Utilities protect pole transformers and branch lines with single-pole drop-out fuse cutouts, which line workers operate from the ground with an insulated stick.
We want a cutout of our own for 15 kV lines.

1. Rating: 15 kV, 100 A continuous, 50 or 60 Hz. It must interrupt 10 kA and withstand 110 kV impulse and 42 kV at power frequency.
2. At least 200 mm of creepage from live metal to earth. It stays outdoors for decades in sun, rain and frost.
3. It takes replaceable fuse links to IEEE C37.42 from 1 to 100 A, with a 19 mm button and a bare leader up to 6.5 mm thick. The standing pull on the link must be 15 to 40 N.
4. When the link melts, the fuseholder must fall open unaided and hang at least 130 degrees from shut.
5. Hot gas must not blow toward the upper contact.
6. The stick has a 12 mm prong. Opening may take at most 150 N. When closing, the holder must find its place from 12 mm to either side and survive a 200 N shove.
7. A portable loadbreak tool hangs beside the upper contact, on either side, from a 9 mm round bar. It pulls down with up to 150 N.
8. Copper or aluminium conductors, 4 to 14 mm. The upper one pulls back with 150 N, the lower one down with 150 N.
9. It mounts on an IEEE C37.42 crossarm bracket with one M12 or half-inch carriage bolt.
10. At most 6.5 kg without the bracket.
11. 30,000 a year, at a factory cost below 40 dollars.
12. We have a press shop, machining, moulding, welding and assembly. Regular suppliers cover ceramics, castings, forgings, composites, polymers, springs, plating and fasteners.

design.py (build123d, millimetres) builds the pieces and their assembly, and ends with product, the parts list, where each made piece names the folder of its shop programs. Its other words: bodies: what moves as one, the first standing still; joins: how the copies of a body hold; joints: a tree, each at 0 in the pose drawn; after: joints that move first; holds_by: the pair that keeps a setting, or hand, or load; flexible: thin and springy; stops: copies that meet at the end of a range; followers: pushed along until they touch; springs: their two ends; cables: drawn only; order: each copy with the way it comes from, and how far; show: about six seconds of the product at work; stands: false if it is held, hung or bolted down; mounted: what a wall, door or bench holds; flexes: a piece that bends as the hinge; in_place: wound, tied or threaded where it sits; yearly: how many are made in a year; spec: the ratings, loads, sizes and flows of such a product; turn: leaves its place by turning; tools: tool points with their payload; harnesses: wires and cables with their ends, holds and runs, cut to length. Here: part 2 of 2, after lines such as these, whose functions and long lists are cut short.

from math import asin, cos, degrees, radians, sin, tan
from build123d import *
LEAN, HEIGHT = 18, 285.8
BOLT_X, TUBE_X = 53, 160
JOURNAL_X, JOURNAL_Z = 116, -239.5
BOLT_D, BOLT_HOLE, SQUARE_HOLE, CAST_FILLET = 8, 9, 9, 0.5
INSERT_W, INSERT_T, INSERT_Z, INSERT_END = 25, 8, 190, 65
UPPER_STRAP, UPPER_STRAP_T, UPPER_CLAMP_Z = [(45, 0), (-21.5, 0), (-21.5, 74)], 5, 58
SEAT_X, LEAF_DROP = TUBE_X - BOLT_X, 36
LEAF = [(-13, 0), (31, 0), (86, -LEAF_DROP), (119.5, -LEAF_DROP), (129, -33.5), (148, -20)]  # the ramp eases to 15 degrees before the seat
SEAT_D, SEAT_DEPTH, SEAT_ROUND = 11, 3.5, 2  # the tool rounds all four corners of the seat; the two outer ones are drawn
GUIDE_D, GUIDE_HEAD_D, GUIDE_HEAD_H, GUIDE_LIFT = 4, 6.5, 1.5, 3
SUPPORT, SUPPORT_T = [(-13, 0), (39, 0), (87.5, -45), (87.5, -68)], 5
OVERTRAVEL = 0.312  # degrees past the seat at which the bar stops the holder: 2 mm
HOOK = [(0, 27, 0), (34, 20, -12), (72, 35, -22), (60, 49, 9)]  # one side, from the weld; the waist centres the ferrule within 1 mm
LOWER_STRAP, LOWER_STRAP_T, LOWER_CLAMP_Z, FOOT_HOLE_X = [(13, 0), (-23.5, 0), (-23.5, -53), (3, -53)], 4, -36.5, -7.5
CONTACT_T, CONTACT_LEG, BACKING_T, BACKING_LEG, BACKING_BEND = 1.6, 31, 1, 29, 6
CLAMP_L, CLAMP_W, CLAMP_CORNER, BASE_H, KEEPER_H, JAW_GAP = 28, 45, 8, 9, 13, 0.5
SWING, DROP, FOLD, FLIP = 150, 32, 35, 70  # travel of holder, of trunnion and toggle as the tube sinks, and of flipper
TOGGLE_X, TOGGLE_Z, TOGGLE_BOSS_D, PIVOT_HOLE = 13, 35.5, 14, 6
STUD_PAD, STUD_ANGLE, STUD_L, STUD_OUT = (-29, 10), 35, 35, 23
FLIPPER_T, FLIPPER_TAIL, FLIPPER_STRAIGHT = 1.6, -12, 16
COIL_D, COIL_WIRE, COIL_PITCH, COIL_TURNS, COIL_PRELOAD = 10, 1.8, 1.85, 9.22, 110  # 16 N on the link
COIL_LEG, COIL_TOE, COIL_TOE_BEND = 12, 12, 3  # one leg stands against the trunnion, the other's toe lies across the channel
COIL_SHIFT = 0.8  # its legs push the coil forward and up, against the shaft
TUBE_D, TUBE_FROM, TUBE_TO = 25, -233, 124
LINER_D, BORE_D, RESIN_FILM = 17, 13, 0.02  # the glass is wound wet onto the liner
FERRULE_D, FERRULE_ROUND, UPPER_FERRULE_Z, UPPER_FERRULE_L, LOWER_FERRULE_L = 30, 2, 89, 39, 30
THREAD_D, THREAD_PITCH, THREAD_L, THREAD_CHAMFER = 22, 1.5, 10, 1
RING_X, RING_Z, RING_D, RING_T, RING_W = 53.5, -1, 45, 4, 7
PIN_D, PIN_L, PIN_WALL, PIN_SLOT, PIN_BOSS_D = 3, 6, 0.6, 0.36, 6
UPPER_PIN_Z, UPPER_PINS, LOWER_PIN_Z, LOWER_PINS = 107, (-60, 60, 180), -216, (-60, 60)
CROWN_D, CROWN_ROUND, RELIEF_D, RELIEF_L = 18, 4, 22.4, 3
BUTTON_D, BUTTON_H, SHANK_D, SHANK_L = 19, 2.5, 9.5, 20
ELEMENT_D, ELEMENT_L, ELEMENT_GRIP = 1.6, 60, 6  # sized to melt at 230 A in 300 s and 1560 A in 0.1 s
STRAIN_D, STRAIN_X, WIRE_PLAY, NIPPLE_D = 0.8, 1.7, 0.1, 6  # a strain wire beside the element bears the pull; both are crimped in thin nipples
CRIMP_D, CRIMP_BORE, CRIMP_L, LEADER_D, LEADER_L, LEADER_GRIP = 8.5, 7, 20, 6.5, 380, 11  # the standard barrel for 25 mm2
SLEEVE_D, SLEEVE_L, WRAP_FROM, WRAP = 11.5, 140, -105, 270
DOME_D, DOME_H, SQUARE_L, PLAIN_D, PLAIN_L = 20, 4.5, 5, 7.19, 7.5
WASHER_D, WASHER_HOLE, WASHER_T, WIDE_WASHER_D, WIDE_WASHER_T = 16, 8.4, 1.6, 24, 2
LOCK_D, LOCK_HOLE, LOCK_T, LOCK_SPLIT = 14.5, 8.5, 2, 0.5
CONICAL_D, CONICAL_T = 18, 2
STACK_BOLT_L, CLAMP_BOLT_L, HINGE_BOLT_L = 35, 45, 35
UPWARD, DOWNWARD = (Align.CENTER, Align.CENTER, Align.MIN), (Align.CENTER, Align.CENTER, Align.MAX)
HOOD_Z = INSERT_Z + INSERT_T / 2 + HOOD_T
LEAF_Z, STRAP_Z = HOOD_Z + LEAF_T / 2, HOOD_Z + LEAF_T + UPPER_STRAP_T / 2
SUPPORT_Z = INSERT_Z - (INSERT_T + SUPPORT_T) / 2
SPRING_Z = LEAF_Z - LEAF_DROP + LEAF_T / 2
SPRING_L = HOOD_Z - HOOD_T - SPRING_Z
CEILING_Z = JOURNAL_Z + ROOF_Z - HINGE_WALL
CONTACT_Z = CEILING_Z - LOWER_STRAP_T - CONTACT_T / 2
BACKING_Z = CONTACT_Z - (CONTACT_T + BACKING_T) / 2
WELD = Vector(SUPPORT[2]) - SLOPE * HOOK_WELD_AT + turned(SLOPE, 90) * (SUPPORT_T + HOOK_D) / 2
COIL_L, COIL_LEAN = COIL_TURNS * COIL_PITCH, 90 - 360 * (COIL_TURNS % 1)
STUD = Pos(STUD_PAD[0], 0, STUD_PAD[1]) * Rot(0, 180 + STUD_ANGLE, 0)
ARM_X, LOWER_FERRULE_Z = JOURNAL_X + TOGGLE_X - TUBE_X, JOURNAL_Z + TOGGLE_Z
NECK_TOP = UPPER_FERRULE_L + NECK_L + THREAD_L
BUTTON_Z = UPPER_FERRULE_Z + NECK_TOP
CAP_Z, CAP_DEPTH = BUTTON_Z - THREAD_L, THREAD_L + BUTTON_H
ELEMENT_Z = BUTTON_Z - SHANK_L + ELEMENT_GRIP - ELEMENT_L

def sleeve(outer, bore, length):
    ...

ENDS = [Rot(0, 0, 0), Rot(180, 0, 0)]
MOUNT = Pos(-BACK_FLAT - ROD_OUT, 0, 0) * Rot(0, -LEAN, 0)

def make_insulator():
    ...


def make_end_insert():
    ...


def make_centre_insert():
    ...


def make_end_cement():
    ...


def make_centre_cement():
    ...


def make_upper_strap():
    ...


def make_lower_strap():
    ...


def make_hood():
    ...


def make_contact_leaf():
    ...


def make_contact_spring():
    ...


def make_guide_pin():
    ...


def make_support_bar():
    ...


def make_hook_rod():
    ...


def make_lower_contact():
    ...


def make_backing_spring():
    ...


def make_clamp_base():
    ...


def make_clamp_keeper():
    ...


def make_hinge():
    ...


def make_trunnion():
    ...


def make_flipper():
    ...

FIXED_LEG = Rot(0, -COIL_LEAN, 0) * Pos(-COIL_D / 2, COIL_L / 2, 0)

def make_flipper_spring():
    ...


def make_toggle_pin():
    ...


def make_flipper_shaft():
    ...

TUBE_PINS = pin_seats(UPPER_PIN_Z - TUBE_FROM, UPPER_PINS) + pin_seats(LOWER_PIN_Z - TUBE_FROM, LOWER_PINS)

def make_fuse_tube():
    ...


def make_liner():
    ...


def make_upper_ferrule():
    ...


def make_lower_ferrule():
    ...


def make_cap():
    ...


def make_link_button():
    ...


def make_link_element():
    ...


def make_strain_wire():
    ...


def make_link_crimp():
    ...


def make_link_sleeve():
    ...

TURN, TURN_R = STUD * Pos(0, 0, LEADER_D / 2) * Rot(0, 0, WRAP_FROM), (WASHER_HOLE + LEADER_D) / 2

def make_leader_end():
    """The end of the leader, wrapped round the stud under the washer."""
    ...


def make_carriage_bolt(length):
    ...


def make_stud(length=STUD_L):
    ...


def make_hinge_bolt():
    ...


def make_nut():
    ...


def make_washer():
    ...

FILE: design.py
def make_cable_washer():
    return sleeve(WIDE_WASHER_D, WASHER_HOLE, WIDE_WASHER_T)


def make_conical_washer():
    return sleeve(CONICAL_D, WASHER_HOLE, CONICAL_T)  # drawn tightened flat


def make_lock_washer():
    with BuildPart() as washer:
        add(sleeve(LOCK_D, LOCK_HOLE, LOCK_T))
        with Locations(Location((LOCK_D / 2, 0, LOCK_T / 2), (30, 0, 0))):
            Box(LOCK_D / 2, LOCK_SPLIT, 4 * LOCK_T, mode=Mode.SUBTRACT)
    return washer.part


def make_ferrule_pin():
    with BuildPart() as pin:
        Cylinder(PIN_D / 2, PIN_L, align=DOWNWARD)
        chamfer(pin.edges().filter_by(GeomType.CIRCLE), PIN_WALL / 2)
        Hole(PIN_D / 2 - PIN_WALL)
        Box(PIN_D, PIN_SLOT, PIN_L, align=(Align.MIN, Align.CENTER, Align.MAX), mode=Mode.SUBTRACT)
    return pin.part


FRAME = Pos(0, 0, HEIGHT) * Rot(0, LEAN, 0)
FLIP_OVER = Rot(180, 0, 0)
PIVOT = FRAME * Pos(JOURNAL_X, 0, JOURNAL_Z)
COIL = PIVOT * Pos(COIL_SHIFT, 0, COIL_SHIFT)
HOOKS = FRAME * Pos(BOLT_X + WELD.X, 0, SUPPORT_Z + WELD.Y)


def on_bolt(z):
    return FRAME * Pos(BOLT_X, 0, z)


def on_tube(z):
    return FRAME * Pos(TUBE_X, 0, z)


if __name__ == "__main__":
    upper_strap, lower_strap = on_bolt(STRAP_Z), on_bolt(CEILING_Z - LOWER_STRAP_T / 2)
    clamps = [upper_strap * Pos(UPPER_STRAP[1][0] - UPPER_STRAP_T / 2 - BASE_H, 0, UPPER_CLAMP_Z) * Rot(0, -90, 0),
              lower_strap * Pos(LOWER_STRAP[1][0] - LOWER_STRAP_T / 2 - BASE_H, 0, LOWER_CLAMP_Z) * Rot(0, -90, 0)]
    locks = [clamp * Pos(0, 0, JAW_GAP + KEEPER_H + WASHER_T) for clamp in clamps]
    under_stack, on_stud = on_bolt(SUPPORT_Z - SUPPORT_T / 2) * FLIP_OVER, PIVOT * STUD * Pos(0, 0, LEADER_D + WIDE_WASHER_T)
    over_hinge, conical = on_bolt(INSERT_T / 2 - INSERT_Z), make_conical_washer()
    insert, cement, base, keeper = make_end_insert(), make_end_cement(), make_clamp_base(), make_clamp_keeper()
    bolt, nut, washer, lock, pin = make_carriage_bolt(CLAMP_BOLT_L), make_nut(), make_washer(), make_lock_washer(), make_ferrule_pin()
    assembly = Compound(children=[
        FRAME * make_insulator(),  # Insulator-1
        FRAME * MOUNT * make_centre_insert(),  # Centre insert-1
        FRAME * make_centre_cement(),  # Centre cement-1
        *[FRAME * end * Pos(0, 0, INSERT_Z) * insert for end in ENDS],  # End insert
        *[FRAME * end * cement for end in ENDS],  # End cement
        upper_strap * make_upper_strap(),  # Upper strap-1
        on_bolt(HOOD_Z) * make_hood(),  # Hood-1
        on_bolt(LEAF_Z) * make_contact_leaf(),  # Contact leaf-1
        on_tube(SPRING_Z) * make_contact_spring(),  # Contact spring-1
        on_tube(SPRING_Z + SEAT_DEPTH) * make_guide_pin(),  # Guide pin-1
        on_bolt(SUPPORT_Z) * make_support_bar(),  # Support bar-1
        HOOKS * make_hook_rod(),  # Hook rod-1
        on_bolt(STRAP_Z + UPPER_STRAP_T / 2) * make_carriage_bolt(STACK_BOLT_L),  # Stack bolt-1
        PIVOT * make_hinge(),  # Hinge-1
        lower_strap * make_lower_strap(),  # Lower strap-1
        on_bolt(CONTACT_Z) * make_lower_contact(),  # Lower contact-1
        on_bolt(BACKING_Z) * make_backing_spring(),  # Backing spring-1
        over_hinge * Pos(0, 0, CONICAL_T) * make_hinge_bolt(),  # Hinge bolt-1
        *[clamp * base for clamp in clamps],  # Clamp base
        *[clamp * Pos(0, 0, JAW_GAP) * keeper for clamp in clamps],  # Clamp keeper
        *[clamp * Pos(0, 0, -BASE_H - t) * FLIP_OVER * bolt for clamp, t in zip(clamps, (UPPER_STRAP_T, LOWER_STRAP_T))],  # Clamp bolt
        *[clamp * Pos(0, 0, JAW_GAP + KEEPER_H) * washer for clamp in clamps],  # Washer
        *[place * lock for place in locks],  # Lock washer
        *[place * Pos(0, 0, LOCK_T) * nut for place in locks],  # Nut
        *[place * conical for place in (under_stack, over_hinge, on_stud)],  # Conical washer
        under_stack * Pos(0, 0, CONICAL_T) * nut,  # Nut-3
        on_bolt(BACKING_Z - BACKING_T / 2) * FLIP_OVER * nut,  # Nut-4
        PIVOT * make_trunnion(),  # Trunnion-1
        PIVOT * make_flipper(),  # Flipper-1
        COIL * make_flipper_spring(),  # Flipper spring-1
        PIVOT * Rot(90, 0, 0) * make_flipper_shaft(),  # Flipper shaft-1
        PIVOT * Pos(TOGGLE_X, 0, TOGGLE_Z) * Rot(90, 0, 0) * make_toggle_pin(),  # Toggle pin-1
        PIVOT * STUD * Pos(0, 0, STUD_OUT) * make_stud(),  # Cable stud-1
        PIVOT * TURN * make_leader_end(),  # Leader end-1
        PIVOT * STUD * Pos(0, 0, LEADER_D) * make_cable_washer(),  # Cable washer-1
        on_stud * Pos(0, 0, CONICAL_T) * nut,  # Cable nut-1
        on_tube(TUBE_FROM) * make_fuse_tube(),  # Fuse tube-1
        on_tube(TUBE_FROM) * make_liner(),  # Liner-1
        on_tube(UPPER_FERRULE_Z) * make_upper_ferrule(),  # Upper ferrule-1
        on_tube(LOWER_FERRULE_Z) * make_lower_ferrule(),  # Lower ferrule-1
        *[on_tube(TUBE_FROM) * seat * pin for seat in TUBE_PINS],  # Ferrule pin
        on_tube(CAP_Z) * make_cap(),  # Cap-1
        on_tube(BUTTON_Z) * make_link_button(),  # Link button-1
        on_tube(ELEMENT_Z) * make_link_element(),  # Link element-1
        on_tube(ELEMENT_Z) * Pos(-STRAIN_X, 0, 0) * make_strain_wire(),  # Strain wire-1
        on_tube(ELEMENT_Z + ELEMENT_GRIP) * make_link_crimp(),  # Link crimp-1
        on_tube(BUTTON_Z - SLEEVE_L) * make_link_sleeve(),  # Link sleeve-1
    ])


def at(place, x=0, y=0, z=0):
    return list((place * Pos(x, y, z)).position)


def way(place, x, y, z):
    return list((place * Pos(x, y, z)).position - place.position)


def made(name, material, finish, **more):
    return {name: {"folder": name.lower().replace(" ", "_"), "material": material, "finish": finish, **more}}


def carriage_bolt(length, grams):
    return {"bought": f"carriage bolt M8 x {length}, DIN 603, full thread, class 8.8, hot-dip galvanised", "material": "zinc steel", "finish": DULL_ZINC,
            "grams": grams, "threads": [{"male": True, "d": BOLT_D, "pitch": 1.25, "from": [0, 0, -length], "to": [0, 0, -PLAIN_L]}]}


def cap_thread(male, start, end):
    return [{"male": male, "d": THREAD_D, "pitch": THREAD_PITCH, "from": [0, 0, start], "to": [0, 0, end]}]


def put(copies, side, travel=60):
    return {"put": copies.split(", "), "from": side, "travel": travel}


UP, DOWN, FRONT, BACK, FAR = way(FRAME, 0, 0, 1), way(FRAME, 0, 0, -1), way(FRAME, 1, 0, 0), way(FRAME, -1, 0, 0), [0, 1, 0]
STUD_WAY = way(PIVOT * STUD, 0, 0, 1)
BRIGHT_ZINC, DULL_ZINC, CAST_BRASS, DULL_STAINLESS = "#a3b2b6 zinc steel", "#6c757a zinc steel", "#d4b05c brass", "#474f52 stainless steel"
HANGING = 135  # degrees open, as the holder hangs from a stick by its eye
LEAF_ROOT, LEAF_SWING = LEAF[1][0] - 2, 30
LEAF_FOLLOW = degrees(GUIDE_LIFT / (SEAT_X + GUIDE_HEAD_D / 2 - LEAF_ROOT))

product = {
    "name": "Drop-out fuse cutout, 15 kV, 100 A",
    "yearly": 30000,
    "pieces": {
        **made("Insulator", "porcelain", "#b4bcc4 glaze"),
        **made("Centre insert", "structural steel S355", BRIGHT_ZINC),
        **made("End insert", "structural steel S355", DULL_ZINC),
        **made("Centre cement", "cement", "#b4bcc4 paint"),  # all three fills are sulfur cement
        **made("End cement", "cement", "#b4bcc4 paint"),
        **made("Upper strap", "copper ETP", "#9aa8ab tin"),
        **made("Hood", "steel DC01", BRIGHT_ZINC),
        **made("Contact leaf", "copper ETP", "silver"),  # quarter-hard; the coil spring gives the force. Seat, ramp and cams take contact grease
        **made("Contact spring", "stainless spring steel 301", "stainless steel"),
        **made("Guide pin", "stainless steel 304", "stainless steel", set=True),
        **made("Support bar", "structural steel S355", DULL_ZINC),
        **made("Hook rod", "mild steel S235", DULL_ZINC),
        **made("Hinge", "brass CC754S", CAST_BRASS),
        **made("Lower strap", "copper ETP", "#687175 tin"),
        **made("Lower contact", "beryllium copper", "silver"),  # mill-hardened CuNi2Be strip
        **made("Backing spring", "stainless spring steel 301", "stainless steel"),
        **made("Clamp base", "brass CC754S", "#c2bfa8 tin"),
        **made("Clamp keeper", "brass CC754S", "#c2bfa8 tin"),
        **made("Trunnion", "brass CC754S", "silver"),
        **made("Flipper", "stainless steel 304", DULL_STAINLESS),
        **made("Flipper spring", "stainless spring steel 301", DULL_STAINLESS),
        **made("Flipper shaft", "stainless steel 304", "stainless steel", set=True),
        **made("Toggle pin", "stainless steel 304", "stainless steel", set=True),
        **made("Fuse tube", "insulation winding", "#a5b6bc paint"),  # glass roving in epoxy
        **made("Liner", "insulation winding", "#c9c2ad plastic"),  # liner and link sleeve are bare vulcanised fibre
        **made("Upper ferrule", "brass CC754S", CAST_BRASS, threads=cap_thread(True, NECK_TOP, NECK_TOP - THREAD_L)),
        **made("Lower ferrule", "brass CC754S", CAST_BRASS),
        **made("Cap", "brass C360", "silver", threads=cap_thread(False, 0, CAP_DEPTH - RELIEF_L)),
        **made("Link button", "copper ETP", "tin"),
        **made("Link element", "fine silver", "silver"),
        **made("Strain wire", "stainless steel 304", "stainless steel"),
        **made("Link crimp", "copper ETP", "tin"),
        **made("Link sleeve", "insulation winding", "#c9c2ad plastic"),
        "Stack bolt": carriage_bolt(STACK_BOLT_L, 18),
        "Clamp bolt": carriage_bolt(CLAMP_BOLT_L, 21),
        "Hinge bolt": {"bought": f"ISO4017 M8x{HINGE_BOLT_L}", "finish": DULL_ZINC},  # hot-dip galvanised
        "Nut": {"bought": "ISO4032 M8", "finish": DULL_ZINC},  # hot-dip galvanised and tapped oversize, 6AZ to ISO 10684
        "Washer": {"bought": "ISO7089 M8", "finish": DULL_ZINC},
        "Lock washer": {"bought": "spring lock washer M8, DIN 127 B, 8.1 x 14.8 x 2", "material": "zinc steel", "finish": DULL_ZINC, "grams": 1.6},
        "Conical washer": {"bought": "conical spring washer M8, DIN 6796, 8.4 x 18 x 2, stainless", "material": "stainless spring steel 301",
                           "finish": "stainless steel", "grams": 3.1},
        "Cable stud": {"bought": f"ROD M8x{STUD_L}", "material": "stainless steel 304", "finish": "stainless steel"},
        "Leader end": {"bought": "bare tinned copper rope, 25 mm2", "material": "copper ETP", "finish": "tin", "grams": 6},  # one rope with the leader
        "Cable washer": {"bought": "large washer M8, ISO 7093, 8.4 x 24 x 2", "material": "brass", "finish": "brass", "grams": 6.7},
        "Cable nut": {"bought": "ISO4032 M8", "material": "brass", "finish": "brass"},
        "Ferrule pin": {"bought": "slotted spring pin ISO 8752 3 x 6, stainless", "material": "stainless spring steel 301", "finish": "stainless steel",
                        "grams": 0.2, "flexible": True},
    },
    "bodies": {
        "frame": ["Insulator-1"],
        "trunnion": ["Trunnion-1", "Flipper shaft-1", "Flipper spring-1", "Cable stud-1", "Leader end-1", "Cable washer-1", "Conical washer-3", "Cable nut-1"],
        "flipper": ["Flipper-1"],
        "leaf": ["Contact leaf-1", "Guide pin-1"],
        "holder": ["Fuse tube-1", "Liner-1", "Upper ferrule-1", "Lower ferrule-1", "Toggle pin-1", "Cap-1", "Link button-1", "Link element-1",
                   "Strain wire-1", "Link crimp-1", "Link sleeve-1", *[f"Ferrule pin-{i + 1}" for i in range(len(TUBE_PINS))]],
    },
    "joins": [
        # The cement holds by keying into grit, holes and dents
        *[[f"{fill} cement-{i}", other, "glue"] for fill, i in [("Centre", 1), ("End", 1), ("End", 2)] for other in ("Insulator-1", f"{fill} insert-{i}")],
        ["Hook rod-1", "Support bar-1", "weld"],  # MIG, before galvanising
        ["Guide pin-1", "Contact leaf-1", "stake"],
        ["Cable stud-1", "Trunnion-1", "glue"],  # thread lock
        ["Flipper shaft-1", "Trunnion-1", "stake"],
        ["Toggle pin-1", "Lower ferrule-1", "stake"],
        *[[copy, "Fuse tube-1", "glue"] for copy in ("Liner-1", "Upper ferrule-1", "Lower ferrule-1")],
        # The pins reach into the tube's blind holes, and go in while the bond is wet
        *[[f"Ferrule pin-{i + 1}", "Upper ferrule-1" if i < len(UPPER_PINS) else "Lower ferrule-1", "press"] for i in range(len(TUBE_PINS))],
        *[[end, wire, "crimp"] for end in ("Link button-1", "Link crimp-1") for wire in ("Link element-1", "Strain wire-1")],  # drawn without the dents
        ["Link sleeve-1", "Link button-1", "glue"],
    ],
    "joints": [
        # The seat holds the holder only when it is shut; it falls freely, and lifts out of the pockets only when it is well open
        {"name": "swing", "type": "hinge", "on": "frame", "moves": "trunnion", "at": at(PIVOT), "axis": FAR, "range": [-OVERTRAVEL, SWING],
         "holds_by": ["Contact leaf-1", "Cap-1"]},
        {"name": "flip", "type": "hinge", "on": "trunnion", "moves": "flipper", "at": at(PIVOT), "axis": FAR, "range": [0, FLIP]},
        {"name": "toggle", "type": "hinge", "on": "trunnion", "moves": "holder", "at": at(PIVOT, TOGGLE_X, 0, TOGGLE_Z), "axis": [0, -1, 0],
         "range": [0, FOLD], "after": {"flip": FLIP, "swing": DROP}, "holds_by": "load"},  # until then the flipper's ears latch it
        # The leaf bends along its length, and the lower strips spring 6 mm forward as the cams leave them
        {"name": "leaf", "type": "hinge", "on": "frame", "moves": "leaf", "at": at(on_bolt(LEAF_Z), LEAF_ROOT), "axis": FAR,
         "range": [-3, LEAF_FOLLOW], "flexes": "Contact leaf-1"},
    ],
    "harnesses": [{"name": "Leader", "after": "Link crimp-1",
                   "ends": {"link": {"on": "Link crimp-1", "by": "lead", "at": at(on_tube(ELEMENT_Z + ELEMENT_GRIP - CRIMP_L)), "out": DOWN},  # crimped on as the link is made
                            "stud": {"on": "Cable stud-1", "drawn": "Leader end-1", "by": "screw", "fitted_in_place": True, "after": "Cap-1",
                                     "at": at(PIVOT * TURN, TURN_R), "out": way(PIVOT * TURN, 0, -1, 0)}},
                   "runs": [{"via": ["link", LEADER_L, at(on_tube(TUBE_FROM), -2), at(PIVOT, 39, 0, -3.5), at(PIVOT, 28, 0, -8.7), at(PIVOT, FLIPPER_TAIL - 3, 0, -10.5), "stud"]}],
                   "cables": [{"kind": "1x25 flex bare tinned copper rope, grey", "d": LEADER_D, "from": "link", "to": "stud", "cores": [["LINE", "1", "1", "grey", 100]]}]}],
    "followers": [{"joint": "leaf", "between": ["Contact leaf-1", "Cap-1"], "toward": 1}],
    "stops": [
        {"joint": "swing", "at": -OVERTRAVEL, "between": ["Upper ferrule-1", "Support bar-1"]},
        {"joint": "swing", "at": SWING, "between": ["Trunnion-1", "Hinge-1"]},
        {"joint": "flip", "at": 0, "between": ["Flipper-1", "Lower ferrule-1"]},
        {"joint": "flip", "at": FLIP, "between": ["Flipper-1", "Trunnion-1"]},
        {"joint": "toggle", "at": 0, "between": ["Lower ferrule-1", "Trunnion-1"]},
        {"joint": "toggle", "at": FOLD, "between": ["Lower ferrule-1", "Trunnion-1"]},
    ],
    "springs": [
        {"copy": "Contact spring-1", "from": ["frame", at(on_tube(SPRING_Z + SPRING_L))], "to": ["leaf", at(on_tube(SPRING_Z))]},
        {"copy": "Flipper spring-1", "from": ["trunnion", at(COIL * FIXED_LEG, z=COIL_LEG)], "to": ["flipper", at(COIL, COIL_LEG, COIL_TOE - COIL_L / 2, -COIL_D / 2)]},
    ],
    "order": [
        {"put": ["Insulator-1"]},
        put("Centre insert-1", BACK), {"put": ["Centre cement-1"], "in_place": "poured"},
        put("End insert-1", UP), {"put": ["End cement-1"], "in_place": "poured"},
        put("End insert-2", DOWN), {"put": ["End cement-2"], "in_place": "poured"},
        {"group": "hooks", "steps": [{"put": ["Support bar-1"]}, put("Hook rod-1", BACK, 130)]},
        {"group": "upper contact", "steps": [  # the leaf's tail is threaded through the hood, and the leaf swung up onto the spring
            {"put": ["Hood-1"]}, put("Contact spring-1", DOWN),
            {**put("Contact leaf-1", way(FRAME * Rot(0, LEAF_SWING, 0), 1, 0, 0)), "turn": {"at": at(on_bolt(LEAF_Z), LEAF[1][0]), "axis": FAR, "angle": LEAF_SWING}},
            put("Guide pin-1", UP)]},
        put("@upper contact", UP), put("Upper strap-1", UP), put("Stack bolt-1", UP),
        {"put": ["@hooks"], "path": [way(FRAME, 0, 0, -20), way(FRAME, 20, 0, -40)]},
        put("Conical washer-1", DOWN, 20), put("Nut-3", DOWN, 20),
        {"group": "lower contact", "steps": [{"put": ["Backing spring-1"]}, put("Lower contact-1", UP), put("Lower strap-1", BACK), put("Hinge-1", UP, 80)]},
        put("@lower contact", DOWN), put("Conical washer-2", UP, 20), put("Hinge bolt-1", UP, 35), put("Nut-4", DOWN, 20),
        put("Clamp bolt-1, Clamp bolt-2", FRONT),
        *[put(f"{piece}-1, {piece}-2", BACK) for piece in ("Clamp base", "Clamp keeper", "Washer", "Lock washer", "Nut")],
        {"group": "link", "steps": [{"put": ["Link button-1"]}, put("Link element-1, Strain wire-1", DOWN), put("Link crimp-1", DOWN), put("Link sleeve-1", DOWN, 80)]},
        {"group": "ejector", "steps": [{"put": ["Flipper-1"]}, put("Flipper spring-1", UP)]},
        {"group": "fuseholder", "steps": [
            {"put": ["Liner-1"]}, {"put": ["Fuse tube-1"], "in_place": "wound"}, put("Upper ferrule-1", UP), put("Lower ferrule-1", DOWN),
            *[put(f"Ferrule pin-{i + 1}", way(FRAME * seat, 0, 0, 1), 15) for i, seat in enumerate(TUBE_PINS)],
            put("Trunnion-1", BACK), put("Toggle pin-1", FAR), {"put": ["@ejector"], "path": [way(FRAME, 3, 0, -6), way(FRAME, 0, 0, -40)]},
            put("Flipper shaft-1", FAR, 80), put("Cable stud-1", STUD_WAY),
            put("@link", UP, 150), put("Cap-1", UP), *[put(copy, STUD_WAY) for copy in ("Leader end-1", "Cable washer-1", "Conical washer-3", "Cable nut-1")]]},
        {"put": ["@fuseholder"], "path": [way(FRAME, -0.2, 0, 4), way(FRAME, -1, 0, 36)], "turn": {"at": at(PIVOT), "axis": FAR, "angle": HANGING}},  # the cap lifts the leaf as it swings in
    ],
    "show": [
        {"move": {"flip": FLIP}, "seconds": 0.6},
        {"move": {"swing": DROP, "toggle": FOLD}, "seconds": 0.8, "steady": True},
        {"move": {"swing": SWING, "toggle": 0}, "seconds": 1.6},
        {"move": {"flip": 0}, "seconds": 1},
        {"move": {"swing": 0}, "seconds": 2},
    ],
    "stands": False,
    "mounted": ["Centre insert-1"],
    "spec": {
        "volts": 15000, "amps": 100, "hz": 50, "ka": 10, "bil_kv": 110, "watts_lost": 12, "cooling": "AN", "ip": "IP00", "grams": 6300,
        "mates": [["Centre insert-1", "IEEE C37.42 crossarm bracket"], ["Clamp base-1", "parallel groove, conductor 4 to 14"],
                  ["Clamp base-2", "parallel groove, conductor 4 to 14"], ["Upper ferrule-1", "IEEE C37.42 link button 19"],
                  ["Cable stud-1", "stud M8", at(PIVOT * STUD), STUD_WAY]],
        "swap": {"pull": UP, "grip": "Trunnion-1", "release": "swing", "live": True, "tools": True},  # a stick lifts the open holder by its eye
        "flows": [{"of": "air", "in": at(on_tube(ELEMENT_Z + ELEMENT_L / 2), SHANK_D / 3), "out": at(on_tube(TUBE_FROM + 2), BORE_D / 3)}],  # arc gas
        "loads": [{"on": "Upper ferrule-1", "newtons": 200, "way": BACK, "at": at(on_tube(UPPER_FERRULE_Z), RING_X + RING_D / 2, 0, RING_Z)},  # the stick
                  {"on": "Hook rod-1", "newtons": 150, "way": DOWN, "at": at(HOOKS, *HOOK[-2])},  # a loadbreak tool on one hook
                  {"on": "Clamp base-1", "newtons": 150, "way": BACK}, {"on": "Clamp base-2", "newtons": 150, "way": DOWN}],  # the conductors
    },
}
